Subject: Folding inspection quadcopter

Hello,

We make survey and inspection equipment and sell it by catalogue to small inspection firms and technical colleges. Our customers look at towers, bridges and roofs. They are asking for a battery quadcopter that folds and carries a zoom camera on a three-axis gimbal, and that one person can take to the site. We expect to sell about 100 a year.

Folded, with its propellers off, it must fit a case compartment 500 mm square and 400 mm deep. Ready to fly it must weigh less than 5.5 kg, of which 400 g is allowed for the camera with its gimbal. The arms must open and lock by hand, without tools, and thrust must never be able to fold one in flight. The battery must also change by hand. Our customers already own chargers for six-cell, 22.2 V lithium packs.

It should hover for 30 minutes with the camera aboard. Gusts near structures are rough, so we want total thrust of at least twice its weight.

The camera must look straight down and 20° up, and pan 140° to each side. The picture must stay level while the aircraft leans by up to 25°.

It flies outdoors in dry weather and lands on whatever ground there is. Standing, only its legs may come within 35 mm of the ground. It must take a level touchdown at 1 m/s without damage. College technicians do their own repairs, so an arm or a leg must be replaceable with ordinary hand tools.

Please let us know how you would approach it.

Regards

**Design reasoning**

Two demands pull against each other. Thirty minutes of hover wants large propellers, and a 500 mm case wants a small aircraft. I start at 4.5 kg. With the aluminium parts counted, my estimate rises to about 4.9 kg, so I use that for loads: 48 N of weight, 12 N a rotor in hover.

I choose 18 inch propellers (457 mm). At about 22 A in hover, 80% of a 16 Ah pack lasts 16 × 0.8 / 22 = 0.58 h, or 35 minutes. At equal thrust, hover power rises as the diameter falls, so 15 inch propellers would give only 35 × 15/18 = 29 minutes. A 22 Ah pack would add about 0.58 kg and use up the mass limit. The rotors stand about 515 mm from their neighbours, which leaves about 58 mm between tips.

**Which way the arms fold**

With the propellers off and the arms open, the tube ends still span about 585 mm, so the arms must fold. At full power a rotor lifts 35 N, 229 mm from its hinge: 8.0 N m. If the arm folded upward, the latch, 15 mm from the pin, would hold about 530 N throughout a climb. If it folded sideways, thrust would bend the hinge across its pin and the lock would have to resist every yaw. I fold the arms down. Thrust then presses the sleeve's end against the fork, and the latch holds the arm up only when its rotor doesn't.

The latch is a 6 mm cross bar that two springs push behind two hooks on the sleeve, with 4.4 N shut and 12 N lifted. The hooks' backs are cams, so raising the arm lifts the bar and the arm locks itself. A thumbscrew could be forgotten. The hook faces taper by 7° and the bar can sink 2 mm further, which takes up wear. Folded by 69°, the tube snaps into a nylon hook on the leg.

The arm is a 25 × 1 mm aluminium tube. At the sleeve's mouth it sees 35 × 171 = 6.0 N m, only 14 MPa, so stiffness decides. With about 0.22 kg at the motor and a rigid root it would first bend near 160 Hz, above the rotor's 100 turns a second. The sleeve, hinge pin and plastic bushes give too, so the true figure is lower and has to be worked out. A carbon tube would save some 20 g an arm. Aluminium takes clamp pressure and drilled holes well, and the mass limit allows it.

**Frame and legs**

One 2 mm plate would have to take the arm's 8.0 N m in bending across a 37 mm lug: 324 MPa, above the yield of 6061. Two such plates, 35 mm apart with the milled forks between them, turn it into a push and pull of 8.0 / 0.037 = 216 N. The bottom plate also carries heat from the speed controllers to the forks and arms.

Four legs of 8 mm rod, splayed 25°, are the landing springs. Each gives about 27 N/mm vertically while its foot can slide outward, so a touchdown at 1 m/s makes √(107,000 × 4.9) = 724 N, or about 770 N with the weight. That is 193 N a leg, 17 N m at the socket and about 340 MPa. 6061 would bend, so the legs are 7075-T6, which yields near 500 MPa. Everything aboard feels about 16 g.

The pack hangs crosswise under the belly on an aluminium tray, in two hook-and-loop straps. Lengthwise, its 190 mm would run 27 mm into the gimbal's damper plates.

**Thrust through one plug**

Hover takes about 0.25 N m from each motor, against 0.4 rated and 0.75 peak. Unchecked, four 35 A motors could draw 140 A. I set each speed controller to 21 A, so the motors take 84 A and the aircraft about 88 A, inside the main plug's 90 A. The motors drive the propellers directly, each on two ball bearings. A power board shares out the current and makes fused 5 V and 12 V supplies. The phase leads hump up inside the fork, so the arm can fold, and run inside the tube.

**Keeping the picture still**

Geared servos would put backlash into a zoomed picture. Three hollow-shaft brushless motors drive pan, roll and tilt directly. All that pan carries weighs under 0.3 kg. If it sat 5 mm off its axis it would ask at most 0.015 N m, however far the aircraft leaned, against 0.05 rated. The leads pass through the 8.5 mm shafts, and stops on pan and tilt keep a dead gimbal from twisting them off. Pan arm and yoke are milled for stiffness, and the tilt axis has a second bearing opposite its motor. Four silicone balls between two plates keep out the rotors' shaking. Two safety pins catch the lower plate if the balls let go.

Tilt runs from 90 + 25 = 115° down to 20 + 25 = 45° up, so that a 25° lean still leaves the view asked for. A range of 90° down and 25° up would do only on a level aircraft: leaning forward, the camera could look ahead no higher than level, and leaning back, no lower than 65° below level. The lens's rim, 38 mm from the ball's centre, has room at both ends. At 45° up it rises 36.4 mm, under the pan arm at 37.5 mm; at 115° down it comes 30.5 mm back, short of the yoke at 38 mm. The tilt stop is a screw in the yoke that runs in a half ring cut into the ball's front half, and the rear half stops it about 4.5° past either end. The tilt leads are fastened with the lens 35° down, midway, so they twist only 80° either way.

**Making a hundred a year**

The frame plates, tray and motor plates are laser-cut flat from 2 mm aluminium, with no bends. The lightly loaded gimbal plates are routed from phenolic laminate. Forks, sleeves, sockets and clamps are milled, so the fork's window and the sleeve's wire way have cutter radii. Pins, knobs and plugs are turned. Canopy, tub, ball and leg hooks are sintered in PA12: a hundred sets don't justify moulds, and bosses, vents and ledges can grow straight from the 1.6 to 2 mm walls. Motors, propellers, speed controllers, camera, radio, flight controller and pack are bought.

Arms and motor mounts are built on the bench. Forks and leg sockets go on the bottom plate, then the arms are pinned and the latches fitted. Speed controllers and power board follow, and the top plate closes the frame. Legs, tub, tray, canopy and gimbal come next, then the pack, and the propellers last. To change an arm, a technician unscrews and lifts the canopy, unplugs the motor through a hatch in the top plate, takes off an E-clip, draws the pin and pulls the arm out with the latch lifted. A leg comes out after one pinch screw and one spring pin.

**Against the brief**

- Case, 500 × 500 × 400 mm: met, at about 431 × 431 × 352 mm with the propellers off.
- Mass under 5.5 kg: met by estimate at about 4.9 kg, which one person can carry, but without the sprung feet; to be weighed with them and all wiring.
- Camera and gimbal within 400 g: not shown. My estimate of about 385 g leaves only 15 g for leads and error; to be weighed with its leads and longer posts, and the yoke and pan arm lightened if it is over.
- Hover for 30 minutes: 35 by estimate; to be tested.
- Thrust of twice the weight: 4 × 35 / 48 = 2.9 on a full pack and about 2.5 at 22.2 V; to be tested, also on a nearly empty pack.
- Arms opened and locked by hand, and not folded by thrust: met.
- Pack changed by hand, six cells at 22.2 V: met.
- Camera: met in its angles, with 115° down, 45° up, 160° of pan each way and 30° of roll. While the aircraft leans by 25°, that still leaves 115 − 25 = 90° down and 45 − 25 = 20° up. The view is missed in one corner: panned 140°, it runs into the battery pack, 43 mm higher and 135 mm away, from about 18° up, and already from about level when the aircraft leans back by 25°. The gimbal must sit further forward and hang lower, on longer posts and legs; how far has to be worked out with the aircraft leaning.
- Ground clearance of 35 mm: met, with at least 41 mm under the camera ball.
- Touchdown at 1 m/s: missed on uneven ground, to be tested on flat ground. The legs hold by calculation where their feet can slide; ground that grips the feet makes the legs stiffer and the shock harder. Even on smooth ground the latches and hinge pins may briefly see 157 × (0.22 × 0.229 + 0.10 × 0.08) = 9.2 N m from each arm, so the whole aircraft is to be drop-tested. On uneven ground one leg may take the whole landing; at 1 m/s it would see about 700 MPa and bend. Each leg needs a sprung foot, soft enough for one leg to stop the aircraft even where the ground grips it; its spring, its travel and its room beside the folded arm's clamps have to be worked out, with the camera ball kept off the ground, and it adds mass.
- Arm and leg changed with hand tools: met.
- Dry weather outdoors: met; the vents that cool the electronics also let rain in.
- 100 a year: the processes suit it; not costed.

Some weak spots stay open. Fully folded, the arm ends reach 19.5 mm below the feet, so the aircraft is folded in the hand and laid in its case; I have to ask you whether that will do. The two blades' beat crosses the arm's 160 Hz near 4,800 rpm, or lower with the hinge's give. The arm's frequency must be measured before the first flights, and the tube or hinge stiffened if the beat shakes it. The front blades begin about 23° above the lens, so a wide picture taken upward can catch them. With the tilt at 45° up a zoomed one can too, unless it looks out between the rotors. How much of that view you need free also decides how far forward the gimbal must move. The arming button and the handset stop the motors, but only pulling the main plug cuts the power; a risk assessment must settle whether a separate cut-off is needed.

**Still to be drawn**

The model below still stands on plain rods. The sprung feet and the gimbal's new place have yet to be drawn, and the aircraft can't be released without them.

design.py (build123d, millimetres) builds the pieces and their assembly, and ends with product, the parts list, where each made piece names the folder of its shop programs. Its other words: bodies: what moves as one, the first standing still; joins: how the copies of a body hold; joints: a tree, each at 0 in the pose drawn; stops: copies that meet at the end of a range; followers: pushed along until they touch; springs: their two ends; cables: drawn only; order: each copy with the way it comes from, and how far; show: about six seconds of the product at work; limbs: a latch, tab or flap that bends as part of its piece; yearly: how many are made in a year; spec: the ratings, loads, sizes and flows of such a product; drives: what moves each axis; tools: tool points with their payload; balances: it walks, flies, swims or balances. Part 1 of 3:

FILE: design.py
"""Folding inspection quadcopter with a three-axis gimbal camera. The nose points to -y."""
import math

from build123d import *


# Holes and standard parts
M3, M3_FREE, M3_CLOSE = 3, 3.2, 3.1
M2, M2_FREE, M2_SEAT = 2, 2.2, 4.2
M2_MEDIUM, M3_MEDIUM = 2.4, 3.4  # ISO 273 medium, where a bought unit is screwed to a sintered piece
TAPPING, TAPPING_PILOT, TAPPING_FREE = 2.2, 1.7, 2.5
INSERT_D, INSERT_L = 4, 4
GROMMET_HOLE, GROMMET_BORE, GROMMET_D, GROMMET_LIP = 16, 12, 20, 2
STANDOFF_D, LEAD_IN = 6, 0.3
ROLL_PIN_D, ROLL_PIN_WALL, ROLL_PIN_SLOT = 2.5, 0.5, 0.3  # ISO 8752
DOWEL_PRESS = 0.02  # an ISO 2338 m6 dowel is pressed into a hole reamed this much under

PLATE = 2
FLOOR_Z, FRAME_GAP = 216, 35
FORK_Z = FLOOR_Z + PLATE
DECK_Z = FORK_Z + FRAME_GAP
DECK_TOP = DECK_Z + PLATE
FRAME_HALF = 102
CORNER_ANGLES = (45, 135, 225, 315)  # rear left, rear right, front right, front left
FRAME_POSTS = [(88, 0), (0, 88), (-88, 0), (0, -88)]
WIRE_HOLES = [(0, 62), (0, -62)]
LEAD_HOLE, LEAD_GROMMET = (12, 0), (25, 19, 31)  # hole, bore and flange; the XT90 passes the hole
WINDOW_R = 6
AIR_WINDOWS, AIR_WINDOW = [(62, 0), (-62, 0)], (30, 42)  # in both plates
FLOOR_WINDOWS, FLOOR_WINDOW = [(a * 24, b * 80) for a in (1, -1) for b in (1, -1)], (20, 24)
DECK_WINDOW, HATCH, HATCH_X = (44, 44), (50, 31), 76  # a speed controller is unplugged and lifted out through each hatch
KEY_AT, KEY_D, KEY_L, KEY_PLAY = (30, 92), 5, 6, 0.5  # the canopy's peg; it seats only nose forward, as its compass needs

# Hinge fork; x runs outward along the diagonal
FORK_IN, FORK_OUT, FORK_W, FORK_GAP = 104, 143, 37, 25
FORK_FLOOR, FORK_FLOOR_END, FORK_BRIDGE, FORK_WINDOW_R, FORK_NOSE_R = 4, 122, 4.8, 4.5, 5.5
FORK_SCREW_Y = 15.5
FORK_TOP_SCREWS = [(x, s * FORK_SCREW_Y) for x in (110, 139.5) for s in (1, -1)]
FORK_FOOT_SCREWS = [(x, s * FORK_SCREW_Y) for x in (110, 130) for s in (1, -1)]
FORK_THREAD = 8
FLOOR_LUG_END = 134.5
CANOPY_SCREW_X = 127.5
PIVOT_X, PIVOT_Z, PIVOT_D = 138, 223, 4
PIN_D, PIN_TAIL, PIN_CHAMFER, PIN_END_PLAY = PIVOT_D - 0.03, 2, 0.4, 0.1
PIN_L = FORK_W + 2 * (PIN_TAIL + PIN_END_PLAY)
CLIP_GROOVE, CLIP_SLOT, CLIP_D, CLIP_T = 3.2, 0.65, 7, 0.6  # DIN 6799 3.2
BUSH_D, BUSH_L, BUSH_FLANGE_D, BUSH_FLANGE = 5.5, 4, 9.5, 0.75  # flanged plain bush in an H7 seat
FOLD = 69  # until the tube lies in the leg's hook

# Latch
LATCH_X, LATCH_Z, LATCH_SLOT, LATCH_D, LATCH_LIFT = 133, 237.5, 6.1, 6, 7.5
LATCH_TAKE_UP, HOOK_TAPER = 2, 7  # the bar can sink this much further down the hooks' taper, which takes up tolerance and wear
LATCH_L, LATCH_THREAD = FORK_W + 0.4, 8
RECESS, RECESS_Z, RECESS_DEEP = (22, 9), 238.5, 0.8
KNOB_D, KNOB_L, KNOB_FLOOR, KNOB_BORE, KNOB_EDGE = 11, 8, 4, 6, 1.5
SPRING_D, SPRING_WIRE, SPRING_COILS, SPRING_FREE, SPRING_HOLE, SPRING_SEAT = 4.5, 0.45, 11, 19.5, 4.8, 0.5
SPRING_YS = (4, -4)  # together they press with 4.4 N shut and 12 N lifted
SPRING_L = DECK_Z - LATCH_Z - SPRING_SEAT

# Arm; x runs along the tube from the pivot
DIHEDRAL, AXIS_Z = 2.5, 11.5
TUBE_D, TUBE_WALL, TUBE_START, TUBE_L = 25, 1, 8, 255
TUBE_END = TUBE_START + TUBE_L
SLEEVE_W, SLEEVE_BORE, SLEEVE_BLOCK_END, SLEEVE_END = 29, 25.1, 22, 58
SLEEVE_ROOT_W = FORK_GAP - 2 * BUSH_FLANGE - 0.2
SLEEVE_WAY, SLEEVE_WAY_END, SLEEVE_PASSAGE, SLEEVE_PASSAGE_END = 14, 6.5, 20, 4.5  # wire way
SLEEVE_LOW, SLEEVE_LEAD_IN, SLEEVE_WAY_R = -4.3, 0.5, 4.5
KEEL_W, KEEL_BLEND, LUG_START, LUG_DROP = 13, 6.5, 38, 19
SLIT_W, SLIT_SAW_D, SLIT_START, SLIT_DROP = 1, 32, 36, 27
PINCH_XS, PINCH_DROP, PINCH_SEAT_D = (43, 53), 15.7, 6
CROSS_BOLT_X, KEEL_SCREW_X = 15, 27
HOOK_FLOOR_Z, NOTCH_R = 232, 3.2
CAM_AT, CAM_R, CAM_END_Z = (2, 3), 17.5, -2.5  # the hooks' backs; the bar rides on them through the whole fold, at 26 degrees or less
WIRE_EXIT_X, WIRE_EXIT_D, EXIT_BORE, EXIT_LIP_D, EXIT_LIP = 173, 14, 10, 17, 1.2
PLUG_L, PLUG_RIM, PLUG_WALL, PLUG_BORE = 10, 1, 1.5, 20
PLUG_D = TUBE_D - 2 * TUBE_WALL - 0.2

# Motor mount
MOTOR_X = 229
CLAMP_PITCH, CLAMP_W, CLAMP_H, CLAMP_T, CLAMP_GAP, CLAMP_SCREW_Y, CLAMP_SCREW_L, CLAMP_THREAD = 44, 38, 14.5, 6, 0.2, 15.5, 40, 7
CLAMP_DOWEL, CLAMP_DOWEL_L, CLAMP_DOWEL_FREE = 2, 6, 2.05  # in each outer upper clamp; it sets the rotor upright on the tube
CLAMP_XS = (MOTOR_X - CLAMP_PITCH / 2, MOTOR_X + CLAMP_PITCH / 2)
CLAMP_SCREWS = [(a * CLAMP_PITCH / 2, b * CLAMP_SCREW_Y) for a in (-1, 1) for b in (-1, 1)]
MOTOR_PLATE_D, MOTOR_PLATE_HOLE = 66, 14
MOTOR_Z = AXIS_Z + CLAMP_H + PLATE

# Outrunner 5008: four M3 on a 25 mm circle below, a 4 mm pilot and two M3 12 mm apart above
MOTOR_D, MOTOR_H, MOTOR_BASE_D, MOTOR_BASE_H, MOTOR_PCD = 55, 28, 40, 4.5, 25
BELL_LOW, BELL_HIGH, BELL_CONE, SEAT_D, PILOT_D, PILOT_L, PROP_SCREW_PITCH = 5, 22, 25, 20, 4, 5, 12
STATOR_D, STATOR_LOW, STATOR_STACK, SLOTS, POLES = 50, 9, 8, 24, 28
MOTOR_SHAFT, MOTOR_BEARING_D, MOTOR_BEARING_W, MOTOR_TUBE_D, MOTOR_TUBE_H = 6, 13, 5, 17, 19
MOTOR_BEARING_ZS = (2, MOTOR_TUBE_H - MOTOR_BEARING_W)

# Propeller 18 x 6.1
PROP_D, PROP_PITCH, PROP_HUB_D, PROP_HUB_H = 457, 155, 24, 6
BLADE = [(9, 19, 5.4, 0), (22, 22, 4.6, 0), (40, 35, 3.8, -1), (62, 44, 3.4, -1.5), (90, 43, 3, -1), (125, 39, 2.6, 0),
         (160, 33, 2.2, 1), (195, 27, 1.8, 2), (218, 21, 1.4, 2.6), (PROP_D / 2, 11, 1, 3)]  # radius, chord, thickness, rise
PROP_ANGLES = (-42, 61, -40, 59)
PROP_WASHER_D, PROP_WASHER_T = 20, 2
PROP_SCREWS = [(0, PROP_SCREW_PITCH / 2), (0, -PROP_SCREW_PITCH / 2)]

# Legs
LEG_D, LEG_L, LEG_SPLAY, LEG_X, LEG_BORE = 8, 232, 25, 121.5, 8.05
LEG_START = (FLOOR_Z - LEG_D / 2 * math.sin(math.radians(LEG_SPLAY))) / math.cos(math.radians(LEG_SPLAY)) - LEG_L
SOCKET_D, SOCKET_L, SOCKET_FLANGE, SOCKET_IN, SOCKET_EAR, SOCKET_EAR_W = 16, 28, 4, 105.5, 11, 9
SOCKET_ROOT_IN, SOCKET_ROOT_W, SOCKET_ROOT_L, SOCKET_LEAD_IN = 115, 18, 10.5, 0.5
SOCKET_SCREW, SOCKET_SEAT_Y, SOCKET_SAW_AT = (-6.8, -22.5), 5, (-17.5, -19)
SOCKET_PIN_DOWN, SOCKET_PIN_L, HOOK_PIN_L = 8.5, 16, 12  # spring pins turn the leg, and its hook, toward the arm
HOOK_DOWN, HOOK_T, HOOK_COLLAR_D, HOOK_COLLAR_L, HOOK_WALL, HOOK_TIP_D, HOOK_BORE = 171, 5.5, 13, 12, 5, 7.5, LEG_D + 0.3
HOOK_WEB, HOOK_SEAT, HOOK_MOUTH = 9, TUBE_D + 0.1, 23.4  # each prong springs 0.8 aside, and the tube snaps in and out with about 11 N

# Canopy
CANOPY_HALF, CANOPY_CORNER, CANOPY_WALL, CANOPY_EDGE_R, ROOF_Z = 104, 124, 1.6, 9, 312
CANOPY_BROW = [(CANOPY_HALF, 258), (101.5, 272), (95, 284), (57, ROOF_Z)]  # y, z from the skirt to the roof
CANOPY_FLANK = [(CANOPY_HALF, 258), (93, 273), (53, ROOF_Z)]  # x, z
CANOPY_HIPS = [[(36, -57, ROOF_Z), (76, -95, 284), (53, -15, ROOF_Z)], [(32, 57, ROOF_Z), (53, -8, ROOF_Z), (70, 95, 281)]]  # front, rear
GASKET_T, GASKET_SQUEEZED, GASKET_W, LEDGE_W, LEDGE_T = 2, 1.45, 4, 6.5, 2
RIM_Z = DECK_TOP + GASKET_SQUEEZED
EAR_W, EAR_END, EAR_T = 14, 132, 2.5
PUCK_Y, PUCK_D, PUCK_H, PUCK_SEAT, PUCK_PCD, PUCK_WIRE_D = 20, 64, 17, 3, 40, 12
PUCK_TOP_D, PUCK_NOSE, PUCK_LAMP, PUCK_LAMP_ANGLE = 61, (8, 22), (9, 4), 0  # the nose falls so far, over this length
PUCK_RING, PUCK_CORD, PUCK_GROOVE_W, PUCK_GROOVE_DEEP = 50, 2, 2.7, 1.5  # O-ring 50 x 2 round the roof's holes

# Tub, tray and pack
TUB_HALF, TUB_LOBE, TUB_WAIST, TUB_Z, TUB_WALL, TUB_FLOOR, TUB_EDGE_R = 97, 38, 63, 178, 2, 1.6, 4
TUB_TAB_X, TUB_TAB, TUB_SEAM = 33, (13, 7, 2), (2, 0.9)
TRAY_POSTS = [(a * 72, b * 41.5) for a in (1, -1) for b in (1, -1)]  # their screws' heads stand beside the pack
TRAY, PAD_L = (154, 92), 148
TRAY_Z = TUB_Z - PLATE
PAD_T = 3
PACK, PACK_EDGE = (190, 76, 51), 5
PACK_TOP = TRAY_Z - PAD_T
STRAP_X, STRAP_W, STRAP_T, STRAP_SLOT = 40, 20, 1.5, (23, 3)
STRAP_SLOT_Y = PACK[1] / 2 + 1
BUCKLE_UP, BUCKLE_L, BUCKLE_WIRE, STRAP_LAP_UP = 14, 7.5, 2.5, 34  # from the pack's underside; the lap runs back under the pack, 110 long
LEAD_EXIT, LEAD_D = (22, 204), 5.3  # y, z in the left wall
ANCHOR_X, ANCHOR_L, ANCHOR_W, ANCHOR_EYE, ANCHOR_RIB = 85, 8, 11, 6, (3, 10)  # the main leads are tied to this post
BUTTON_AT, BUTTON_HOLE, BUTTON_THREAD, BUTTON_BUSH_L, BUTTON_NUT = (2, 208), 7.2, 7, 3, (10, 2)  # bush M7 x 0.75
WHIP_AT, SMA_HOLE, SMA_THREAD, SMA_L, SMA_NUT = [(36, 57), (66, -52)], 6.6, 6.35, 8, (8, 2)  # SMA bulkhead, 1/4-36
RADIO, RADIO_AT = (54, 30, 15), (-8, 61)
RADIO_SCREWS = [(a * 22, b * 10) for a in (1, -1) for b in (1, -1)]
RANGER, RANGER_AT, RANGER_SCREW_X, RANGER_EYE_X, RANGER_EYE_D = (42, 14, 16), (0, 86), 17, 6, 9
BUZZER_D, BUZZER_H, BUZZER_AT = 14, 8, (-75, 0)
VENTS, VENT_PITCH, VENT = 7, 8, (3, 18)  # in the rear and right walls of the tub and skirts of the canopy

# Avionics
PDB_W, PDB_CORNER, PDB_T, PDB_POST = 84, 18, 2, 20
PDB_Z = FORK_Z + PDB_POST
PDB_HOLES = [(32, 0), (0, 32), (-32, 0), (0, -32)]  # 45 mm square
PDB_PAD_R, PDB_PAD_Y, PDB_PAD_HOLE, PDB_CONTACT = 42, 2.5, 1.9, 4  # an XT30 socket for each speed controller
PDB_BATTERY_Y, PDB_BATTERY_HOLE, PDB_PLUG_Y, PDB_SIGNAL_Y = 4.3, 4.4, PDB_W / 2 - 3.5, 17
PDB_PLUGS = {"controller": (-10, PDB_PLUG_Y), "signals": (8.5, PDB_PLUG_Y), "radio": (19, PDB_PLUG_Y), "gimbal": (-13, 0.5 - PDB_PLUG_Y)}
ESC, ESC_X, TIE_X, TIE_W, TIE_T, TIE_SLOT = (42, 25, 9), 77, 86, 3.6, 1, (6.5, 2.5)
FC, FC_PAD = (44, 84, 16), (14, 14, 5)
FC_PADS = [(a * 14, b * 33) for a in (1, -1) for b in (1, -1)]

# Gimbal mount; x and y from the pan axis
PAN_Y = -98
GIMBAL_POSTS, GIMBAL_POST_L = [(a * 29, b * 10) for a in (1, -1) for b in (1, -1)], 32
BRACKET_SCREWS = [(40, 22), (-40, 22), (22, 38), (-22, 38)]
GIMBAL_WIRE_Y, GIMBAL_WIRE_SLOT, PAN_WIRE_D, PLUG_WINDOW = 34, (22, 6), 16, (28, 37)  # the slot passes the gimbal's plug
GIMBAL_PLUGS = {"pan": (5.1, -4.2), "roll": (-5.1, -4.2), "tilt": (-5.1, 4.2), "camera": (5.1, 4.2)}  # under the board
UPPER_Z = TRAY_Z - GIMBAL_POST_L - PLATE
DAMPERS = [(a * 26, b * 23) for a in (1, -1) for b in (1, -1)]
DAMPER_D, DAMPER_H, DAMPER_NECK, DAMPER_LIP_D, DAMPER_LIP, DAMPER_RIM = 13, 8, 6, 9, 1.5, 7
SAFETY_PINS, SAFETY_D, SAFETY_L = [(29, 0), (-29, 0)], 2.5, 20  # fast in the upper plate and free in the lower; they catch the gimbal if its dampers let go
SAFETY_WASHER, SAFETY_SLEEVE, SAFETY_FREE = (8, 2.7, 0.8), (4, 2.7, 12), 6.2  # the lower plate may sink 2 before it meets the washers
LOWER_Z = UPPER_Z - DAMPER_H - PLATE
BOX, BOX_WALL, BOX_INLET, DRIVER_HOLE = (46, 42, 14), 1.5, (20, 5), 4.5
GIMBAL_BOARD, GIMBAL_BOARD_T, GIMBAL_SPACER = (42, 38), 1.6, 3
BOX_SCREWS = [(a * 17.5, b * 15.5) for a in (1, -1) for b in (1, -1)]

# Gimbal motor 2805 with a hollow shaft: four M2 on a 22 mm circle in the base, on an 18 mm circle in the bell
GM_D, GM_H, GM_BASE_H, GM_TOP, GM_BASE_PCD, GM_BELL_PCD = 33, 12, 3, 2.6, 22, 18
GM_STATOR_D, GM_SHAFT, GM_BORE, GM_BEARING_D, GM_BEARING_W, GM_TUBE_D, GM_TUBE_H = 28, 10, 8.5, 15, 3, 17, 9  # the bore passes a lead's plug
GM_ENCODER_D, LINK_BORE = 18.5, 10
GM_BEARING_ZS = (2, GM_TUBE_H - GM_BEARING_W)

# Gimbal links; x, y and z from the ball's centre
BALL_Y, BALL_Z, BALL_D, BALL_WALL, BALL_FLAT = -111, 79, 72, 1.6, 32.5
BEZEL_D, BEZEL_Y, LENS_MOUTH, LENS_D, WINDOW_Y, WINDOW_D, WINDOW_T = 39, -33.5, 32, 21, -28.5, 25, 1
BALL_SCREWS, BALL_BOSS_D, CRADLE_EAR_T = [(a * 18, b * 21.5) for a in (1, -1) for b in (1, -1)], 7, 3
YOKE_IN, YOKE_T, YOKE_H, YOKE_BACK, YOKE_BEND, YOKE_DISC_D, YOKE_BLEND = 33.5, 5.5, 13, 38, 21, 31, 5.5
CAP_D, CAP_SEAT, CAP_H, CAP_BOSS_D = 27, 0.8, 2.6, 17
ROLL_Y = YOKE_BACK + YOKE_T + GM_H
PAN_HUB_TOP = LOWER_Z - GM_H - BALL_Z
PAN_HUB_T, PAN_ARM_T, PAN_ARM_H, PAN_ARM_W, PAN_BEND, PAN_BLEND, PAN_FOOT, PAN_FOOT_R = 3.5, 6.5, 7, 22, 15, 6.5, 12, 4  # behind the ball
PAN_GROOVE_W, YOKE_GROOVE_W, GROOVE_DEEP, GROOVE_END_R = 7, 5, 2.8, 10  # cable grooves; dabs of silicone keep the leads in them
PAN_RANGE, ROLL_RANGE, TILT_DOWN, TILT_UP = 160, 30, 115, 45  # tilt has 25 degrees in hand each way for the aircraft's lean
PAN_STOP_R, PAN_DOWEL, PAN_DOWEL_L, PAN_DOWEL_GAP = 21, 4, 14, 1  # the stops keep a dead gimbal from twisting its leads off
PAN_STOP = (0, -PAN_STOP_R)
TILT_STOP_R, TILT_TRACK_W, TILT_TRACK_DEEP, TILT_STOP_SEAT = 10.5, 2.8, 2, 2.9  # a screw in the yoke runs in a track of the ball's front half; the rear half stops it
TILT_STOP_ANGLE = 180 + (TILT_DOWN - TILT_UP) / 2
CAMERA, CAMERA_Y, CAMERA_LENS_D, CAMERA_LENS_Y = (30, 38, 30), 5, 23, -26.5
CAMERA_SCREWS = [(a * 9, CAMERA_Y + b * 9) for a in (1, -1) for b in (1, -1)]
CRADLE_WALL, CRADLE_FLOOR, CRADLE_HALF_Y, CRADLE_BOSS_D = 3.5, 2.5, 13, 14
CRADLE_X = YOKE_IN - GM_H
IDLER_D, IDLER_BORE, IDLER_W = 9, 4, 4  # bearing 684: k5 on its axle, bonded in its seat
IDLER_PRESS, IDLER_SEAT, IDLER_X = 0.004, IDLER_D + 0.03, BALL_FLAT - 0.5
IDLER_SEAT_L = IDLER_W + 0.5  # the bearing never meets the seat's floor, so no pressing force passes its balls
AXLE_SHOULDER, AXLE_SEAT, AXLE_PRESS, AXLE_HEAD_D, AXLE_HEAD_T = 5.4, 10, 0.03, 12, 1  # the yoke's bore passes the bearing, which is already on its axle
AXLE_SINK = CAP_SEAT + AXLE_HEAD_T + 0.2

# Plugs beside the pack; they hang on their leads
XT90, XT90_AT, XT90_LEAN, XT90_TURN = (11, 21, 23), (185, 20, 143), 25, 40
BALANCE, BALANCE_AT = (6, 20, 14), (121, 20, 126)
LOOP_TIE_AT, LOOP_TIE_LEAN, LOOP_TIE, LOOP_TIE_TAIL = (185, 20, 100.5), 15, (14, 7.5), 26  # round the pack's two leads

UP = (Align.CENTER, Align.CENTER, Align.MIN)
DOWN = (Align.CENTER, Align.CENTER, Align.MAX)


def turned(points, angle):
    c, s = math.cos(math.radians(angle)), math.sin(math.radians(angle))
    return [(c * p[0] - s * p[1], s * p[0] + c * p[1], *p[2:]) for p in points]


def at_corners(points):
    return [p for a in CORNER_ANGLES for p in turned(points, a)]


def bolt_circle(d, count=4, start=45):
    return [turned([(d / 2, 0)], start + k * 360 / count)[0] for k in range(count)]


def shifted(points, x=0, y=0):
    return [(p[0] + x, p[1] + y, *p[2:]) for p in points]


def outline(points):
    """A face through corners (x, y) or (x, y, radius)."""
    ends, edges = [], []
    for k, p in enumerate(points):
        here = Vector(p[:2])
        a, b = ((Vector(q[:2]) - here).normalized() for q in (points[k - 1], points[(k + 1) % len(points)]))
        if len(p) > 2 and p[2]:
            half = math.radians(a.get_angle(b)) / 2
            reach = p[2] / math.tan(half)
            ends.append((here + a * reach, here + b * reach))
            edges.append(Edge.make_three_point_arc(ends[-1][0], here + (a + b).normalized() * (p[2] / math.sin(half) - p[2]), ends[-1][1]))
        else:
            ends.append((here, here))
    edges += [Edge.make_line(a[1], b[0]) for a, b in zip(ends, ends[1:] + ends[:1]) if (a[1] - b[0]).length > 1e-6]
    face = Face(Wire.combine(edges)[0])
    return face if face.normal_at().Z > 0 else -face


def side_plane(y):
    """Sketch in x and z at this y; it faces -y."""
    return Plane.XZ.offset(-y)


def drill(plane, points, d, depth):
    """Holes from a plane along its normal, in the part being built."""
    with BuildSketch(plane, mode=Mode.PRIVATE) as holes:
        with Locations(*points):
            Circle(d / 2)
    extrude(holes.sketch, amount=depth, mode=Mode.SUBTRACT)


def countersink(plane, points, d, size=LEAD_IN):
    """Lead-in chamfers at the mouths of holes that go in against the plane's normal."""
    with Locations(*[plane.location * Pos(*p) for p in points]):
        Cone(d / 2 - size, d / 2 + size, 2 * size, align=DOWN, mode=Mode.SUBTRACT)


def sector(inner, outer, start, end):
    """Part of a ring, between two angles."""
    at = lambda r, angle: turned([(r, 0)], angle)[0]
    with BuildSketch(mode=Mode.PRIVATE) as part:
        with BuildLine():
            for r in (inner, outer):
                ThreePointArc(at(r, start), at(r, (start + end) / 2), at(r, end))
            for angle in (start, end):
                Line(at(inner, angle), at(outer, angle))
        make_face()
    return part.sketch


def eye(d, width, length, blend):
    """A disc about the origin that blends into a strap, which runs this far along x."""
    x = math.sqrt((d / 2 + blend) ** 2 - (width / 2 + blend) ** 2)
    touch = (x * d / (d + 2 * blend), (width / 2 + blend) * d / (d + 2 * blend))
    with BuildSketch(mode=Mode.PRIVATE) as shape:
        with BuildLine():
            RadiusArc(touch, (x, width / 2), -blend)
            Line((x, width / 2), (length, width / 2))
            mirror(about=Plane.XZ)
            Line((length, width / 2), (length, -width / 2))
            ThreePointArc(touch, (-d / 2, 0), (touch[0], -touch[1]))
        make_face()
    return shape.sketch


def lathe(profile):
    """A part turned about z from corners (r, z) or (r, z, radius)."""
    with BuildPart() as part:
        with BuildSketch(Plane.XZ):
            add(outline(profile))
        revolve(axis=Axis.Z)
    return part.part


# ---------------------------------------------------------------- plates

def frame_outline(lug_end):
    root = FRAME_HALF * math.sqrt(2) - FORK_W / 2
    return outline(at_corners([(root, -FORK_W / 2, 4), (lug_end, -FORK_W / 2, 2), (lug_end, FORK_W / 2, 2), (root, FORK_W / 2, 4)]))


def make_bottom_plate():
    """It is also the speed controllers' heat sink: it leads their heat to the forks and arms, which lie in the rotors' wash."""
    with BuildPart() as plate:
        with BuildSketch():
            add(frame_outline(FLOOR_LUG_END))
            with Locations(*at_corners(FORK_FOOT_SCREWS), *FRAME_POSTS, *TRAY_POSTS, *PDB_HOLES):
                Circle(M3_FREE / 2, mode=Mode.SUBTRACT)
            with Locations(*WIRE_HOLES):
                Circle(GROMMET_HOLE / 2, mode=Mode.SUBTRACT)
            with Locations(LEAD_HOLE):
                Circle(LEAD_GROMMET[0] / 2, mode=Mode.SUBTRACT)
            for places, size in ((AIR_WINDOWS, AIR_WINDOW), (FLOOR_WINDOWS, FLOOR_WINDOW)):
                with Locations(*places):
                    RectangleRounded(*size, WINDOW_R, mode=Mode.SUBTRACT)
            for angle in CORNER_ANGLES:  # cable tie slots
                with Locations(*turned([(TIE_X, s * (ESC[1] + TIE_T) / 2) for s in (1, -1)], angle)):
                    SlotOverall(*TIE_SLOT, rotation=angle, mode=Mode.SUBTRACT)
        extrude(amount=PLATE)
    return plate.part


def make_top_plate():
    with BuildPart() as plate:
        with BuildSketch():
            add(frame_outline(FORK_OUT))
            with Locations(*at_corners([*FORK_TOP_SCREWS, (CANOPY_SCREW_X, 0)]), *FRAME_POSTS):
                Circle(M3_FREE / 2, mode=Mode.SUBTRACT)
            with Locations(*WIRE_HOLES):
                Circle(GROMMET_HOLE / 2, mode=Mode.SUBTRACT)
            with Locations(KEY_AT):
                Circle(KEY_D / 2 + KEY_PLAY, mode=Mode.SUBTRACT)
            with Locations(*AIR_WINDOWS):
                RectangleRounded(*AIR_WINDOW, WINDOW_R, mode=Mode.SUBTRACT)
            RectangleRounded(*DECK_WINDOW, WINDOW_R, mode=Mode.SUBTRACT)
            with PolarLocations(HATCH_X, 4, CORNER_ANGLES[0]):
                RectangleRounded(*HATCH, WINDOW_R, mode=Mode.SUBTRACT)
        extrude(amount=PLATE)
    return plate.part


def make_battery_tray():
    with BuildPart() as tray:
        with BuildSketch():
            RectangleRounded(*TRAY, 5)
            with Locations(*TRAY_POSTS):
                Circle(M3_FREE / 2, mode=Mode.SUBTRACT)
            with GridLocations(2 * STRAP_X, 2 * STRAP_SLOT_Y, 2, 2):
                SlotOverall(*STRAP_SLOT, mode=Mode.SUBTRACT)
        extrude(amount=PLATE)
    return tray.part


def make_motor_plate():
    with BuildPart() as plate:
        with BuildSketch():
            Circle(MOTOR_PLATE_D / 2)
            Circle(MOTOR_PLATE_HOLE / 2, mode=Mode.SUBTRACT)
            with Locations(*bolt_circle(MOTOR_PCD), *CLAMP_SCREWS):
                Circle(M3_FREE / 2, mode=Mode.SUBTRACT)
        extrude(amount=PLATE)
    return plate.part


def make_gimbal_bracket():
    half = [(35, -16, 5), (35, 8, 5), (46, 18, 4), (46, 27, 4), (26, 44, 4)]
    with BuildPart() as bracket:
        with BuildSketch():
            add(outline(half + [(-x, y, r) for x, y, r in half[::-1]]))
            with Locations(*GIMBAL_POSTS, *BRACKET_SCREWS):
                Circle(M3_FREE / 2, mode=Mode.SUBTRACT)
            with Locations((0, GIMBAL_WIRE_Y)):  # wider than the tub's slot, so that the leads touch only nylon
                SlotOverall(GIMBAL_WIRE_SLOT[0] + 2, GIMBAL_WIRE_SLOT[1] + 2, mode=Mode.SUBTRACT)
        extrude(amount=PLATE)
    return bracket.part


def make_upper_damper_plate():
    x, y = DAMPERS[0]
    with BuildPart() as plate:
        with BuildSketch():
            RectangleRounded(2 * (x + DAMPER_RIM + 1), 2 * (y + DAMPER_RIM), DAMPER_RIM)
            with Locations(*DAMPERS):
                Circle(DAMPER_NECK / 2, mode=Mode.SUBTRACT)
            with Locations(*GIMBAL_POSTS):
                Circle(M3_FREE / 2, mode=Mode.SUBTRACT)
            with Locations(*BOX_SCREWS):
                Circle(TAPPING_FREE / 2, mode=Mode.SUBTRACT)
            with Locations(*SAFETY_PINS):
                Circle(SAFETY_WASHER[1] / 2, mode=Mode.SUBTRACT)
            RectangleRounded(*PLUG_WINDOW, 4, mode=Mode.SUBTRACT)
        extrude(amount=PLATE)
    return plate.part


def make_lower_damper_plate():
    x, y = DAMPERS[0]
    with BuildPart() as plate:
        with BuildSketch():
            RectangleRounded(2 * (x + DAMPER_RIM + 1), 2 * (y + DAMPER_RIM), DAMPER_RIM)
            with Locations(*DAMPERS):
                Circle(DAMPER_NECK / 2, mode=Mode.SUBTRACT)
            with Locations(*bolt_circle(GM_BASE_PCD)):
                Circle(M2_FREE / 2, mode=Mode.SUBTRACT)
            with Locations(PAN_STOP):
                Circle(M3_FREE / 2, mode=Mode.SUBTRACT)
            with Locations(*BOX_SCREWS):  # a driver reaches the box's screws through these
                Circle(DRIVER_HOLE / 2, mode=Mode.SUBTRACT)
            with Locations(*SAFETY_PINS):
                Circle(SAFETY_FREE / 2, mode=Mode.SUBTRACT)
            Circle(PAN_WIRE_D / 2, mode=Mode.SUBTRACT)
        extrude(amount=PLATE)
    return plate.part


# ---------------------------------------------------------------- hinge and latch

def latch_slot():
    with BuildSketch() as slot:
        with Locations((LATCH_X, LATCH_Z - FORK_Z + (LATCH_LIFT - LATCH_TAKE_UP) / 2)):
            SlotOverall(LATCH_LIFT + LATCH_TAKE_UP + LATCH_D, LATCH_SLOT, rotation=90)
    return slot.sketch


def latch_recess():
    with BuildSketch() as recess:
        with Locations((LATCH_X, RECESS_Z - FORK_Z)):
            SlotOverall(*RECESS, rotation=90)
    return recess.sketch


def fork_window(low):
    """The opening between the cheeks, from this height up to the bridge."""
    with BuildSketch() as window:
        with Locations((0, (low + FRAME_GAP - FORK_BRIDGE) / 2)):
            RectangleRounded(FORK_GAP, FRAME_GAP - FORK_BRIDGE - low, FORK_WINDOW_R)
    return window.sketch


def make_hinge_fork():
    """x from the aircraft's centre, z from the fork's underside."""
    with BuildPart() as fork:
        with BuildSketch(Plane.XZ):
            add(outline([(FORK_IN, 0), (FORK_OUT, 0, FORK_NOSE_R), (FORK_OUT, FRAME_GAP), (FORK_IN, FRAME_GAP)]))
            with Locations((PIVOT_X, PIVOT_Z - FORK_Z)):
                Circle(PIVOT_D / 2, mode=Mode.SUBTRACT)
            add(latch_slot(), mode=Mode.SUBTRACT)
        extrude(amount=FORK_W / 2, both=True)
        for x, low in ((FORK_IN, FORK_FLOOR), (FORK_FLOOR_END, -FORK_WINDOW_R)):  # wire window, then the open mouth
            with BuildSketch(Plane.YZ.offset(x)):
                add(fork_window(low))
            extrude(amount=FORK_OUT - x, mode=Mode.SUBTRACT)
        with BuildSketch(Plane.YZ.offset(FORK_OUT - LEAD_IN)):  # lead-in for the sleeve
            add(fork_window(-FORK_WINDOW_R))
        extrude(amount=LEAD_IN, taper=-45, mode=Mode.SUBTRACT)
        for side in (1, -1):
            with BuildSketch(side_plane(side * FORK_W / 2)):
                add(latch_recess())
            extrude(amount=side * RECESS_DEEP, mode=Mode.SUBTRACT)
            countersink(Plane((PIVOT_X, side * FORK_W / 2, PIVOT_Z - FORK_Z), z_dir=(0, side, 0)), [(0, 0)], PIVOT_D)
        top = Plane.XY.offset(FRAME_GAP)
        drill(top, FORK_TOP_SCREWS, M3, -FORK_THREAD)
        drill(top, [(CANOPY_SCREW_X, 0)], M3, -FORK_BRIDGE)
        drill(top, [(LATCH_X, y) for y in SPRING_YS], SPRING_HOLE, -FORK_BRIDGE)
        drill(Plane.XY, FORK_FOOT_SCREWS, M3, FORK_THREAD)
    return fork.part


def sleeve_face_x(z):
    """Where the sleeve's stop face lies at this height; it bears on the fork's end."""
    return (FORK_OUT - PIVOT_X) / math.cos(math.radians(DIHEDRAL)) + z * math.tan(math.radians(DIHEDRAL))


def sleeve_side():
    """Block and root from the side: stop face, notch, tapered hook, its round back and the eye round the pivot."""
    high, floor, stop = AXIS_Z + SLEEVE_W / 2, HOOK_FLOOR_Z - PIVOT_Z, FORK_OUT - PIVOT_X
    up_face = Vector(turned([(0, 1)], HOOK_TAPER)[0])
    touch = Vector(LATCH_X - PIVOT_X, LATCH_Z - PIVOT_Z) + Vector(turned([(-LATCH_D / 2, 0)], HOOK_TAPER)[0])
    foot = touch + up_face * ((floor - touch.Y) / up_face.Y)
    off = touch - Vector(CAM_AT)
    tip = touch + up_face * (math.sqrt(CAM_R ** 2 - off.cross(up_face).Z ** 2) - off.dot(up_face))
    end = (CAM_AT[0] - math.sqrt(CAM_R ** 2 - (CAM_END_Z - CAM_AT[1]) ** 2), CAM_END_Z)
    *notch, tip, end = turned([(stop, floor, NOTCH_R), (foot.X, foot.Y, NOTCH_R), (tip.X, tip.Y), end], -DIHEDRAL)
    with BuildSketch() as side:
        add(outline([(SLEEVE_BLOCK_END, SLEEVE_LOW), (SLEEVE_BLOCK_END, high), (sleeve_face_x(high), high), *notch, tip, end, (-3, SLEEVE_LOW, 4)]))
        with BuildLine():
            RadiusArc(tip, end, -CAM_R)
            Line(end, tip)
        make_face()
        fillet(side.vertices().sort_by_distance(tip)[0], 0.3)
        fillet(side.vertices().sort_by_distance(end)[0], 2)
    return side.sketch


def sleeve_end():
    """The outer end, seen along the tube: a ring that blends into its pinch lug."""
    r, y = SLEEVE_W / 2, KEEL_W / 2 + KEEL_BLEND
    drop = math.sqrt((r + KEEL_BLEND) ** 2 - y ** 2)
    touch = (y * r / (r + KEEL_BLEND), AXIS_Z - drop * r / (r + KEEL_BLEND))
    with BuildSketch() as end:
        with BuildLine():
            RadiusArc(touch, (KEEL_W / 2, AXIS_Z - drop), -KEEL_BLEND)
            Line((KEEL_W / 2, AXIS_Z - drop), (KEEL_W / 2, AXIS_Z - LUG_DROP))
            mirror(about=Plane.YZ)
            Line((-KEEL_W / 2, AXIS_Z - LUG_DROP), (KEEL_W / 2, AXIS_Z - LUG_DROP))
            ThreePointArc(touch, (0, AXIS_Z + r), (-touch[0], touch[1]))
        make_face()
    return end.sketch


def sleeve_way():
    """The gap between the two hooks, from above."""
    with BuildSketch() as way:
        with Locations((SLEEVE_WAY_END, 0)):
            RectangleRounded(30, SLEEVE_WAY, SLEEVE_WAY_R, align=(Align.MAX, Align.CENTER))
    return way.sketch


def make_arm_sleeve():
    pinch = [(x, AXIS_Z - PINCH_DROP) for x in PINCH_XS]
    with BuildPart() as sleeve:
        with BuildSketch(Plane.XZ):
            add(sleeve_side())
        extrude(amount=SLEEVE_W / 2, both=True)
        for side in (1, -1):  # the root is narrowed to go between the fork's cheeks
            with BuildSketch(side_plane(side * SLEEVE_ROOT_W / 2)):
                add(outline([(-20, -10), (sleeve_face_x(-10), -10), (sleeve_face_x(30), 30), (-20, 30)]))
            extrude(amount=-side * SLEEVE_W, mode=Mode.SUBTRACT)
        with BuildSketch(Plane.YZ.offset(SLEEVE_BLOCK_END)):
            add(sleeve_end())
        extrude(amount=SLEEVE_END - SLEEVE_BLOCK_END)
        with Locations(((SLEEVE_BLOCK_END + LUG_START) / 2, 0, SLEEVE_LOW)):
            Box(LUG_START - SLEEVE_BLOCK_END, SLEEVE_W, LUG_DROP, align=DOWN, mode=Mode.SUBTRACT)
        with BuildSketch():
            add(sleeve_way())
        extrude(amount=SLEEVE_W, both=True, mode=Mode.SUBTRACT)
        mouth = Plane.YZ.offset(SLEEVE_END)
        drill(mouth, [(0, AXIS_Z)], SLEEVE_BORE, TUBE_START - SLEEVE_END)
        drill(mouth, [(0, AXIS_Z)], SLEEVE_PASSAGE, SLEEVE_PASSAGE_END - SLEEVE_END)
        chamfer([e for e in sleeve.edges().filter_by(GeomType.CIRCLE).group_by(Axis.X)[-1] if abs(e.radius - SLEEVE_BORE / 2) < 0.01], SLEEVE_LEAD_IN)
        near = side_plane(SLEEVE_W / 2)
        drill(near, [(0, 0)], BUSH_D, SLEEVE_W)
        for side in (1, -1):
            countersink(Plane((0, side * SLEEVE_ROOT_W / 2, 0), z_dir=(0, side, 0)), [(0, 0)], BUSH_D)
        drill(near, [(CROSS_BOLT_X, AXIS_Z)], M3_CLOSE, SLEEVE_W)
        drill(Plane.XY.offset(SLEEVE_LOW), [(KEEL_SCREW_X, 0)], M3, AXIS_Z)
        drill(near, pinch, PINCH_SEAT_D, (SLEEVE_W - KEEL_W) / 2)
        drill(near, pinch, M3_FREE, SLEEVE_W / 2)
        drill(near, pinch, M3, SLEEVE_W)
        with BuildSketch(Plane.XZ):
            with Locations((SLIT_START + SLEEVE_END / 2, AXIS_Z - SLIT_DROP)):
                SlotCenterToCenter(SLEEVE_END, SLIT_SAW_D)
        extrude(amount=SLIT_W / 2, both=True, mode=Mode.SUBTRACT)
    return sleeve.part


def make_pivot_pin():
    r, end = PIN_D / 2, PIN_L / 2
    half = [(r, end - PIN_TAIL), (CLIP_GROOVE / 2, end - PIN_TAIL), (CLIP_GROOVE / 2, end - PIN_TAIL + CLIP_SLOT), (r, end - PIN_TAIL + CLIP_SLOT),
            (r, end - PIN_CHAMFER), (r - PIN_CHAMFER, end), (0, end)]
    return lathe(half + [(r, -z) for r, z in half[::-1]])


def make_latch_bar():
    """Lies along z; the springs' seats open toward +x."""
    with BuildPart() as bar:
        Cylinder(LATCH_D / 2, LATCH_L)
        chamfer(bar.edges().filter_by(GeomType.CIRCLE), 0.3)
        for side in (1, -1):
            drill(Plane.XY.offset(side * LATCH_L / 2), [(0, 0)], M3, -side * LATCH_THREAD)
        drill(Plane.YZ.offset(SPRING_SEAT), [(0, y) for y in SPRING_YS], SPRING_HOLE, LATCH_D)
    return bar.part


def make_latch_knob():
    r = KNOB_D / 2
    return lathe([(M3_FREE / 2, 0), (r - 0.3, 0), (r, 0.3), (r, KNOB_L, KNOB_EDGE), (KNOB_BORE / 2, KNOB_L), (KNOB_BORE / 2, KNOB_FLOOR), (M3_FREE / 2, KNOB_FLOOR)])


def make_latch_spring():
    return make_ring(SPRING_D, SPRING_D - 2 * SPRING_WIRE, SPRING_L)


# ---------------------------------------------------------------- arm and motor mount

def make_arm_tube():
    with BuildPart() as tube:
        with BuildSketch(Plane.YZ.offset(TUBE_START)):
            Circle(TUBE_D / 2)
            Circle(TUBE_D / 2 - TUBE_WALL, mode=Mode.SUBTRACT)
        extrude(amount=TUBE_L)
        drill(side_plane(TUBE_D / 2), [(CROSS_BOLT_X, 0)], M3_CLOSE, TUBE_D)
        drill(Plane.XY, [(KEEL_SCREW_X, 0)], M3_FREE, -TUBE_D)
        drill(Plane.XY, [(CLAMP_XS[1], 0)], CLAMP_DOWEL_FREE, TUBE_D)
        drill(Plane.XY, [(WIRE_EXIT_X, 0)], WIRE_EXIT_D, TUBE_D)
    return tube.part


def make_tube_plug():
    r = PLUG_D / 2
    return lathe([(0, -PLUG_L), (r - 0.6, -PLUG_L), (r, 0.6 - PLUG_L), (r, 0), (TUBE_D / 2, 0), (TUBE_D / 2, PLUG_RIM),
                  (PLUG_BORE / 2, PLUG_RIM), (PLUG_BORE / 2, PLUG_WALL - PLUG_L), (0, PLUG_WALL - PLUG_L)])


def clamp_face():
    with BuildSketch() as face:
        add(outline([(-CLAMP_W / 2, CLAMP_GAP), (CLAMP_W / 2, CLAMP_GAP), (CLAMP_W / 2, CLAMP_H, 1), (-CLAMP_W / 2, CLAMP_H, 1)]))
        Circle(TUBE_D / 2, mode=Mode.SUBTRACT)
    return face.sketch


def make_clamp(tapped):
    """The tube runs along x through the origin."""
    screws = [(0, CLAMP_SCREW_Y), (0, -CLAMP_SCREW_Y)]
    with BuildPart() as clamp:
        with BuildSketch(Plane.YZ):
            add(clamp_face())
        extrude(amount=CLAMP_T / 2, both=True)
        drill(Plane.XY, screws, M3, CLAMP_H)
        drill(Plane.XY, screws, M3_FREE, CLAMP_H - tapped)
        if tapped:
            drill(Plane.XY, [(0, 0)], CLAMP_DOWEL - DOWEL_PRESS, CLAMP_H)
    return clamp.part


def make_upper_clamp():
    return make_clamp(CLAMP_THREAD)


def make_lower_clamp():
    return make_clamp(0)


def make_propeller_washer():
    with BuildPart() as washer:
        Cylinder(PROP_WASHER_D / 2, PROP_WASHER_T, align=UP)
        chamfer(washer.edges().sort_by(Axis.Z)[-1], 0.5)
        drill(Plane.XY, PROP_SCREWS, M3_FREE, PROP_WASHER_T)
    return washer.part


# ---------------------------------------------------------------- legs

LEG_IN_CORNER = Pos(LEG_X, 0, FLOOR_Z) * Rot(0, -LEG_SPLAY, 0)
HOOK_ON_LEG = Pos(0, 0, -HOOK_DOWN)
LEG_IN_SOCKET = Plane(Pos(0, 0, -FLOOR_Z) * LEG_IN_CORNER)
FOLDED = Plane((LEG_IN_CORNER * HOOK_ON_LEG).inverse() * Pos(PIVOT_X, 0, PIVOT_Z) * Rot(0, FOLD - DIHEDRAL, 0) * Pos(0, 0, AXIS_Z))  # the folded tube, from the hook
HOOK_X = Axis(FOLDED.origin, FOLDED.x_dir).intersect(Plane.XY).X


def make_leg():
    with BuildPart() as leg:
        Cylinder(LEG_D / 2, LEG_L, align=DOWN)
        drill(side_plane(LEG_D / 2), [(0, LEG_START - down) for down in (SOCKET_PIN_DOWN, HOOK_DOWN)], ROLL_PIN_D, LEG_D)
    return leg.part


def socket_flange():
    return outline([(x, y * (FORK_W / 2 + 1), 4) for x, y in ((SOCKET_IN, -1), (FLOOR_LUG_END, -1), (FLOOR_LUG_END, 1), (SOCKET_IN, 1))])


def socket_root(end):
    return outline([(SOCKET_ROOT_IN, -SOCKET_ROOT_W / 2, 4), (end, -SOCKET_ROOT_W / 2), (end, SOCKET_ROOT_W / 2), (SOCKET_ROOT_IN, SOCKET_ROOT_W / 2, 4)])


def socket_boss():
    """Seen along the leg: round outside, drawn out to a pinch ear inside."""
    r = SOCKET_D / 2
    half = [(r, r, r), (-3, r, r), (-SOCKET_EAR, SOCKET_EAR_W / 2, 2)]
    return outline(half + [(x, -y, edge) for x, y, edge in half[::-1]])


def make_leg_socket():
    """x from the aircraft's centre, z from the bottom plate's underside."""
    leg = LEG_IN_SOCKET
    across = Plane(leg.origin, x_dir=leg.x_dir, z_dir=(0, -1, 0))
    with BuildPart() as socket:
        with BuildSketch():
            add(socket_root(FLOOR_LUG_END))
        extrude(amount=-SOCKET_L)
        split(bisect_by=leg.offset(-SOCKET_ROOT_L), keep=Keep.TOP)
        with BuildSketch(leg.offset(-SOCKET_ROOT_L)):
            add(socket_boss())
        extrude(amount=SOCKET_ROOT_L - SOCKET_L)
        with BuildSketch():
            add(socket_flange())
        extrude(amount=-SOCKET_FLANGE)
        drill(leg.offset(-LEG_START), [(0, 0)], LEG_BORE, -SOCKET_L)
        countersink(leg.offset(-SOCKET_L).reverse(), [(0, 0)], LEG_BORE, SOCKET_LEAD_IN)
        with BuildSketch(across):
            with Locations((SOCKET_SAW_AT[0], SOCKET_SAW_AT[1] - SOCKET_L / 2)):
                SlotCenterToCenter(SOCKET_L, SLIT_SAW_D, rotation=90)
        extrude(amount=SLIT_W / 2, both=True, mode=Mode.SUBTRACT)
        drill(across.offset(SOCKET_SEAT_Y), [SOCKET_SCREW], PINCH_SEAT_D, SOCKET_D)
        drill(across, [SOCKET_SCREW], M3_FREE, SOCKET_D)
        drill(across, [SOCKET_SCREW], M3, -SOCKET_D)
        drill(across.offset(-SOCKET_D), [(0, -SOCKET_PIN_DOWN)], ROLL_PIN_D, 2 * SOCKET_D)
        drill(Plane.XY, FORK_FOOT_SCREWS, M3_FREE, -SOCKET_FLANGE)
    return socket.part


def make_leg_hook():
    """The leg runs along z; the folded arm's tube snaps past the ball tips of the two prongs on +x."""
    r, tip_r = HOOK_SEAT / 2, (HOOK_SEAT + HOOK_TIP_D) / 2 + 0.1
    tip_angle = math.degrees(math.asin((HOOK_MOUTH + HOOK_TIP_D) / 2 / tip_r))
    with BuildPart() as hook:
        with BuildSketch():
            with Locations((HOOK_X, 0)):
                add(sector(r - 1, r + HOOK_WALL, tip_angle, 360 - tip_angle))
            Rectangle(HOOK_X, HOOK_WEB, align=(Align.MIN, Align.CENTER))
        extrude(amount=HOOK_T / 2, both=True)
        with BuildSketch(Plane((HOOK_X, 0, 0), x_dir=(0, 1, 0), z_dir=FOLDED.x_dir)):
            Circle(r)
        extrude(amount=HOOK_T, both=True, mode=Mode.SUBTRACT)
        with Locations(*shifted(turned([(tip_r, 0, 0)], tip_angle) + turned([(tip_r, 0, 0)], -tip_angle), x=HOOK_X)):
            Sphere(HOOK_TIP_D / 2)
        with BuildSketch(Plane.XZ):
            add(outline([(0, -HOOK_COLLAR_L / 2), (HOOK_COLLAR_D / 2, -HOOK_COLLAR_L / 2, 1.5), (HOOK_COLLAR_D / 2, HOOK_COLLAR_L / 2, 1.5), (0, HOOK_COLLAR_L / 2)]))
        revolve(axis=Axis.Z)
        Cylinder(HOOK_BORE / 2, HOOK_COLLAR_L, mode=Mode.SUBTRACT)
        drill(side_plane(HOOK_COLLAR_D), [(0, 0)], ROLL_PIN_D, 2 * HOOK_COLLAR_D)
    return hook.part


# ---------------------------------------------------------------- canopy and tub

def canopy_facets():
    """Point and outward normal of each facet of the canopy's left half."""
    facets = [((CANOPY_HALF, 0, 0), (1, 0, 0))]
    for end in (1, -1):
        facets.append(((0, end * CANOPY_HALF, 0), (0, end, 0)))
        facets += [((0, end * a[0], a[1]), (0, end * (b[1] - a[1]), a[0] - b[0])) for a, b in zip(CANOPY_BROW, CANOPY_BROW[1:])]
    facets += [((a[0], 0, a[1]), (b[1] - a[1], 0, a[0] - b[0])) for a, b in zip(CANOPY_FLANK, CANOPY_FLANK[1:])]
    for hip in CANOPY_HIPS:
        a, b, c = map(Vector, hip)
        facets.append((tuple(a), tuple((b - a).cross(c - a))))
    return facets

def canopy_body(inset):
    """The canopy's faceted, round-edged skin, or a face this far inside it."""
    with BuildPart() as body:
        with Locations((0, 0, ROOF_Z - CANOPY_EDGE_R)):
            Box(3 * CANOPY_HALF, 3 * CANOPY_HALF, ROOF_Z - FLOOR_Z + 10, align=DOWN)
        for (x, y, z), (i, j, k) in canopy_facets():
            for side in (1, -1) if i else (1,):
                split(bisect_by=Plane((side * x, y, z), z_dir=(side * i, j, k)).offset(-CANOPY_EDGE_R), keep=Keep.BOTTOM)
        offset(amount=CANOPY_EDGE_R - inset, kind=Kind.ARC)
        for x, y in at_corners([(1, 0)]):
            split(bisect_by=Plane((0, 0, 0), z_dir=(x, y, 0)).offset(CANOPY_CORNER - inset), keep=Keep.BOTTOM)
        split(bisect_by=Plane.XY.offset(FLOOR_Z - inset), keep=Keep.TOP)
    return body.part


def deck_octagon(inset):
    corner = CANOPY_CORNER - inset
    side = (CANOPY_HALF - inset) * math.sqrt(2) - corner
    return outline(at_corners([(corner, -side), (corner, side)]))


def cut_vents(half, z, wall):
    """A row of slots through the rear and the right wall of the part being built."""
    for plane in (side_plane(half), Plane.YZ.offset(-half)):
        with BuildSketch(plane, mode=Mode.PRIVATE) as slots:
            with Locations((0, z)):
                with GridLocations(VENT_PITCH, 0, VENTS, 1):
                    SlotOverall(VENT[1], VENT[0], rotation=90)
        extrude(slots.sketch, amount=wall, mode=Mode.SUBTRACT)


def make_canopy():
    with BuildPart() as canopy:
        add(canopy_body(0))
        add(canopy_body(CANOPY_WALL), mode=Mode.SUBTRACT)
        for angle in CORNER_ANGLES:  # the skirts open for the hinges
            with Locations(Rot(0, 0, angle) * Pos(CANOPY_CORNER, 0, RIM_Z)):
                Box(2 * CANOPY_WALL + 2, 2 * FORK_W, 2 * FRAME_GAP, align=DOWN, mode=Mode.SUBTRACT)
        with BuildSketch(Plane.XY.offset(RIM_Z)):  # ledge on the gasket
            add(deck_octagon(CANOPY_WALL / 2))
            add(deck_octagon(LEDGE_W), mode=Mode.SUBTRACT)
            with Locations((KEY_AT[0], KEY_AT[1] + KEY_D / 2)):
                RectangleRounded(2 * KEY_D, 3 * KEY_D, 2)
        extrude(amount=LEDGE_T)
        with Locations((*KEY_AT, RIM_Z)):
            add(lathe([(0, -KEY_L), (KEY_D / 2 - 1, -KEY_L), (KEY_D / 2, 1.5 - KEY_L), (KEY_D / 2, 0), (0, 0)]))
        cut_vents(CANOPY_HALF, FORK_Z + FRAME_GAP / 2, CANOPY_WALL)
        with BuildSketch(Plane.XY.offset(DECK_TOP)):
            root = CANOPY_CORNER - 1
            for angle in CORNER_ANGLES:
                add(outline(turned([(root, -EAR_W / 2), (EAR_END, -EAR_W / 2, 4), (EAR_END, EAR_W / 2, 4), (root, EAR_W / 2)], angle)))
        extrude(amount=EAR_T)
        drill(Plane.XY.offset(DECK_TOP), at_corners([(CANOPY_SCREW_X, 0)]), M3_FREE, EAR_T)
        with Locations((0, PUCK_Y, ROOF_Z - 1)):
            Cylinder(PUCK_D / 2 - 1, PUCK_SEAT + 1, align=UP)
        seat = Plane.XY.offset(ROOF_Z + PUCK_SEAT)
        drill(seat, shifted(bolt_circle(PUCK_PCD), y=PUCK_Y), M3_MEDIUM, -PUCK_SEAT - CANOPY_WALL)
        drill(seat, [(0, PUCK_Y)], PUCK_WIRE_D, -PUCK_SEAT - CANOPY_WALL)
        with BuildSketch(seat):
            with Locations((0, PUCK_Y)):
                Circle((PUCK_RING + PUCK_CORD + PUCK_GROOVE_W) / 2)
                Circle((PUCK_RING + PUCK_CORD - PUCK_GROOVE_W) / 2, mode=Mode.SUBTRACT)
        extrude(amount=-PUCK_GROOVE_DEEP, mode=Mode.SUBTRACT)
    return canopy.part


def make_canopy_gasket():
    with BuildPart() as gasket:
        with BuildSketch():
            add(deck_octagon(LEDGE_W - GASKET_W))
            add(deck_octagon(LEDGE_W), mode=Mode.SUBTRACT)
        extrude(amount=GASKET_T)
    return gasket.part


def tub_plan():
    quarter = [(TUB_HALF, TUB_LOBE, TUB_EDGE_R), (TUB_WAIST, TUB_WAIST, 10), (TUB_LOBE, TUB_HALF, TUB_EDGE_R)]
    return outline([p for k in range(4) for p in turned(quarter, 90 * k)])


def make_tub():
    floor, inside = Plane.XY.offset(TUB_Z), Plane.XY.offset(TUB_Z + TUB_FLOOR)
    post_z = FLOOR_Z - FRAME_GAP
    inserts = shifted(BRACKET_SCREWS, y=PAN_Y)
    with BuildPart() as tub:
        with BuildSketch(floor):
            add(tub_plan())
        extrude(amount=FLOOR_Z - TUB_Z)
        fillet(tub.edges().group_by(Axis.Z)[0], 2)
        with BuildSketch(inside):
            add(tub_plan())
            offset(amount=-TUB_WALL)
        extrude(amount=FLOOR_Z - TUB_Z, mode=Mode.SUBTRACT)
        with BuildSketch(Plane.XY.offset(FLOOR_Z)):  # tabs under the front and rear skirts
            with GridLocations(2 * TUB_TAB_X - 4, 2 * TUB_HALF + TUB_TAB[1] - 2, 2, 2):
                RectangleRounded(*TUB_TAB[:2], 1)
        extrude(amount=-TUB_TAB[2])
        with Locations((0, -TUB_HALF, TUB_Z)):  # the seam down the nose
            Box(TUB_SEAM[0], 2 * TUB_SEAM[1], FLOOR_Z - TUB_Z, align=UP, mode=Mode.SUBTRACT)
        with BuildSketch(inside):
            with Locations(*TRAY_POSTS):
                Circle(5)
        extrude(amount=post_z - TUB_Z - TUB_FLOOR)
        with BuildSketch(inside):
            with Locations(*inserts):
                Circle(INSERT_D + 0.5)
        extrude(amount=INSERT_L + 1)
        drill(floor, inserts, INSERT_D, TUB_FLOOR + INSERT_L + 1)
        drill(floor, TRAY_POSTS, M3_FREE, post_z - TUB_Z)
        with BuildSketch(floor):  # openings in the floor
            with Locations((STRAP_X, 0), (-STRAP_X, 0)):
                RectangleRounded(STRAP_SLOT[0] + 1, 2 * STRAP_SLOT_Y + 5, 2)
            with Locations(*shifted([p for p in GIMBAL_POSTS if p[1] > 0], y=PAN_Y)):
                Circle(3.5)
            with Locations((0, PAN_Y + GIMBAL_WIRE_Y)):
                SlotOverall(*GIMBAL_WIRE_SLOT)
            with Locations(*WHIP_AT):
                Circle(SMA_HOLE / 2)
            with Locations(*shifted(RADIO_SCREWS, *RADIO_AT)):
                Circle(M3_MEDIUM / 2)
            with Locations(RANGER_AT):
                SlotCenterToCenter(2 * RANGER_EYE_X, RANGER_EYE_D + 1)
                with GridLocations(2 * RANGER_SCREW_X, 0, 2, 1):
                    Circle(M3_MEDIUM / 2)
            with Locations(BUZZER_AT):
                Circle(2)
        extrude(amount=TUB_FLOOR, mode=Mode.SUBTRACT)
        left = Plane.YZ.offset(TUB_HALF)
        with BuildSketch(left):  # open to the rim, so that the leads lift out with their grommet
            with Locations(LEAD_EXIT):
                Circle(GROMMET_HOLE / 2)
                Rectangle(GROMMET_BORE, GROMMET_HOLE, align=(Align.CENTER, Align.MIN))
        extrude(amount=-TUB_WALL, mode=Mode.SUBTRACT)
        with Locations((ANCHOR_X, LEAD_EXIT[0], TUB_Z + TUB_FLOOR)):
            Box(ANCHOR_L, ANCHOR_W, LEAD_EXIT[1] - LEAD_D / 2 - TUB_Z - TUB_FLOOR, align=UP)
            Box(TUB_HALF - TUB_WALL - ANCHOR_X, *ANCHOR_RIB, align=(Align.MIN, Align.CENTER, Align.MIN))
        with Locations((ANCHOR_X, LEAD_EXIT[0], LEAD_EXIT[1] - ANCHOR_EYE)):
            Box(TIE_W + 0.8, ANCHOR_W, TIE_T + 0.8, align=DOWN, mode=Mode.SUBTRACT)
        drill(left, [BUTTON_AT], BUTTON_HOLE, -TUB_WALL)
        cut_vents(TUB_HALF, (TUB_Z + FLOOR_Z) / 2 + 3, TUB_WALL)
    return tub.part


def make_pack_pad():
    with BuildPart() as pad:
        with BuildSketch():
            RectangleRounded(PAD_L, PACK[1] - PACK_EDGE, 4)
        extrude(amount=PAD_T)
    return pad.part


def make_controller_pad():
    with BuildPart() as pad:
        with BuildSketch():
            RectangleRounded(*FC_PAD[:2], 2)
        extrude(amount=FC_PAD[2])
    return pad.part


# ---------------------------------------------------------------- boards

def pdb_corners():
    a, b = PDB_W / 2, PDB_W / 2 - PDB_CORNER / math.sqrt(2)
    return [p for k in range(4) for p in turned([(a, b), (b, a)], 90 * k)]


def make_power_board():
    with BuildPart() as board:
        with BuildSketch():
            add(outline(pdb_corners()))
            with Locations(*PDB_HOLES):
                Circle(M3_FREE / 2, mode=Mode.SUBTRACT)
            with Locations((LEAD_HOLE[0], PDB_BATTERY_Y), (LEAD_HOLE[0], -PDB_BATTERY_Y)):
                Circle(PDB_BATTERY_HOLE / 2, mode=Mode.SUBTRACT)
            with Locations(*at_corners([(PDB_PAD_R, PDB_PAD_Y), (PDB_PAD_R, -PDB_PAD_Y)])):
                Circle(PDB_PAD_HOLE / 2, mode=Mode.SUBTRACT)
        extrude(amount=PDB_T)
    return board.part


def make_gimbal_board():
    with BuildPart() as board:
        with BuildSketch():
            Rectangle(*GIMBAL_BOARD)
            with Locations(*BOX_SCREWS):
                Circle(TAPPING_FREE / 2, mode=Mode.SUBTRACT)
        extrude(amount=GIMBAL_BOARD_T)
    return board.part


# ---------------------------------------------------------------- gimbal

def make_gimbal_box():
    boss_z = GIMBAL_SPACER + GIMBAL_BOARD_T
    with BuildPart() as box:
        with BuildSketch():
            RectangleRounded(*BOX[:2], 2.5)
        extrude(amount=BOX[2])
        fillet(box.edges().group_by(Axis.Z)[-1], 1)
        with BuildSketch():
            RectangleRounded(BOX[0] - 2 * BOX_WALL, BOX[1] - 2 * BOX_WALL, 1)
        extrude(amount=BOX[2] - BOX_WALL, mode=Mode.SUBTRACT)
        with BuildSketch(Plane.XY.offset(boss_z)):
            with Locations(*BOX_SCREWS):
                Circle(2.6)
        extrude(amount=BOX[2] - BOX_WALL - boss_z)
        drill(Plane.XY.offset(boss_z), BOX_SCREWS, TAPPING_PILOT, BOX[2] - BOX_WALL - boss_z)
        with BuildSketch(side_plane(BOX[1] / 2)):  # the aircraft's lead plugs in from behind
            with Locations((0, boss_z + 1)):
                RectangleRounded(*BOX_INLET, 1)
        extrude(amount=BOX_WALL, mode=Mode.SUBTRACT)
        drill(side_plane(-BOX[1] / 2), [(0, BOX[2] / 2)], 2, -BOX_WALL)  # the status lamp's window
    return box.part
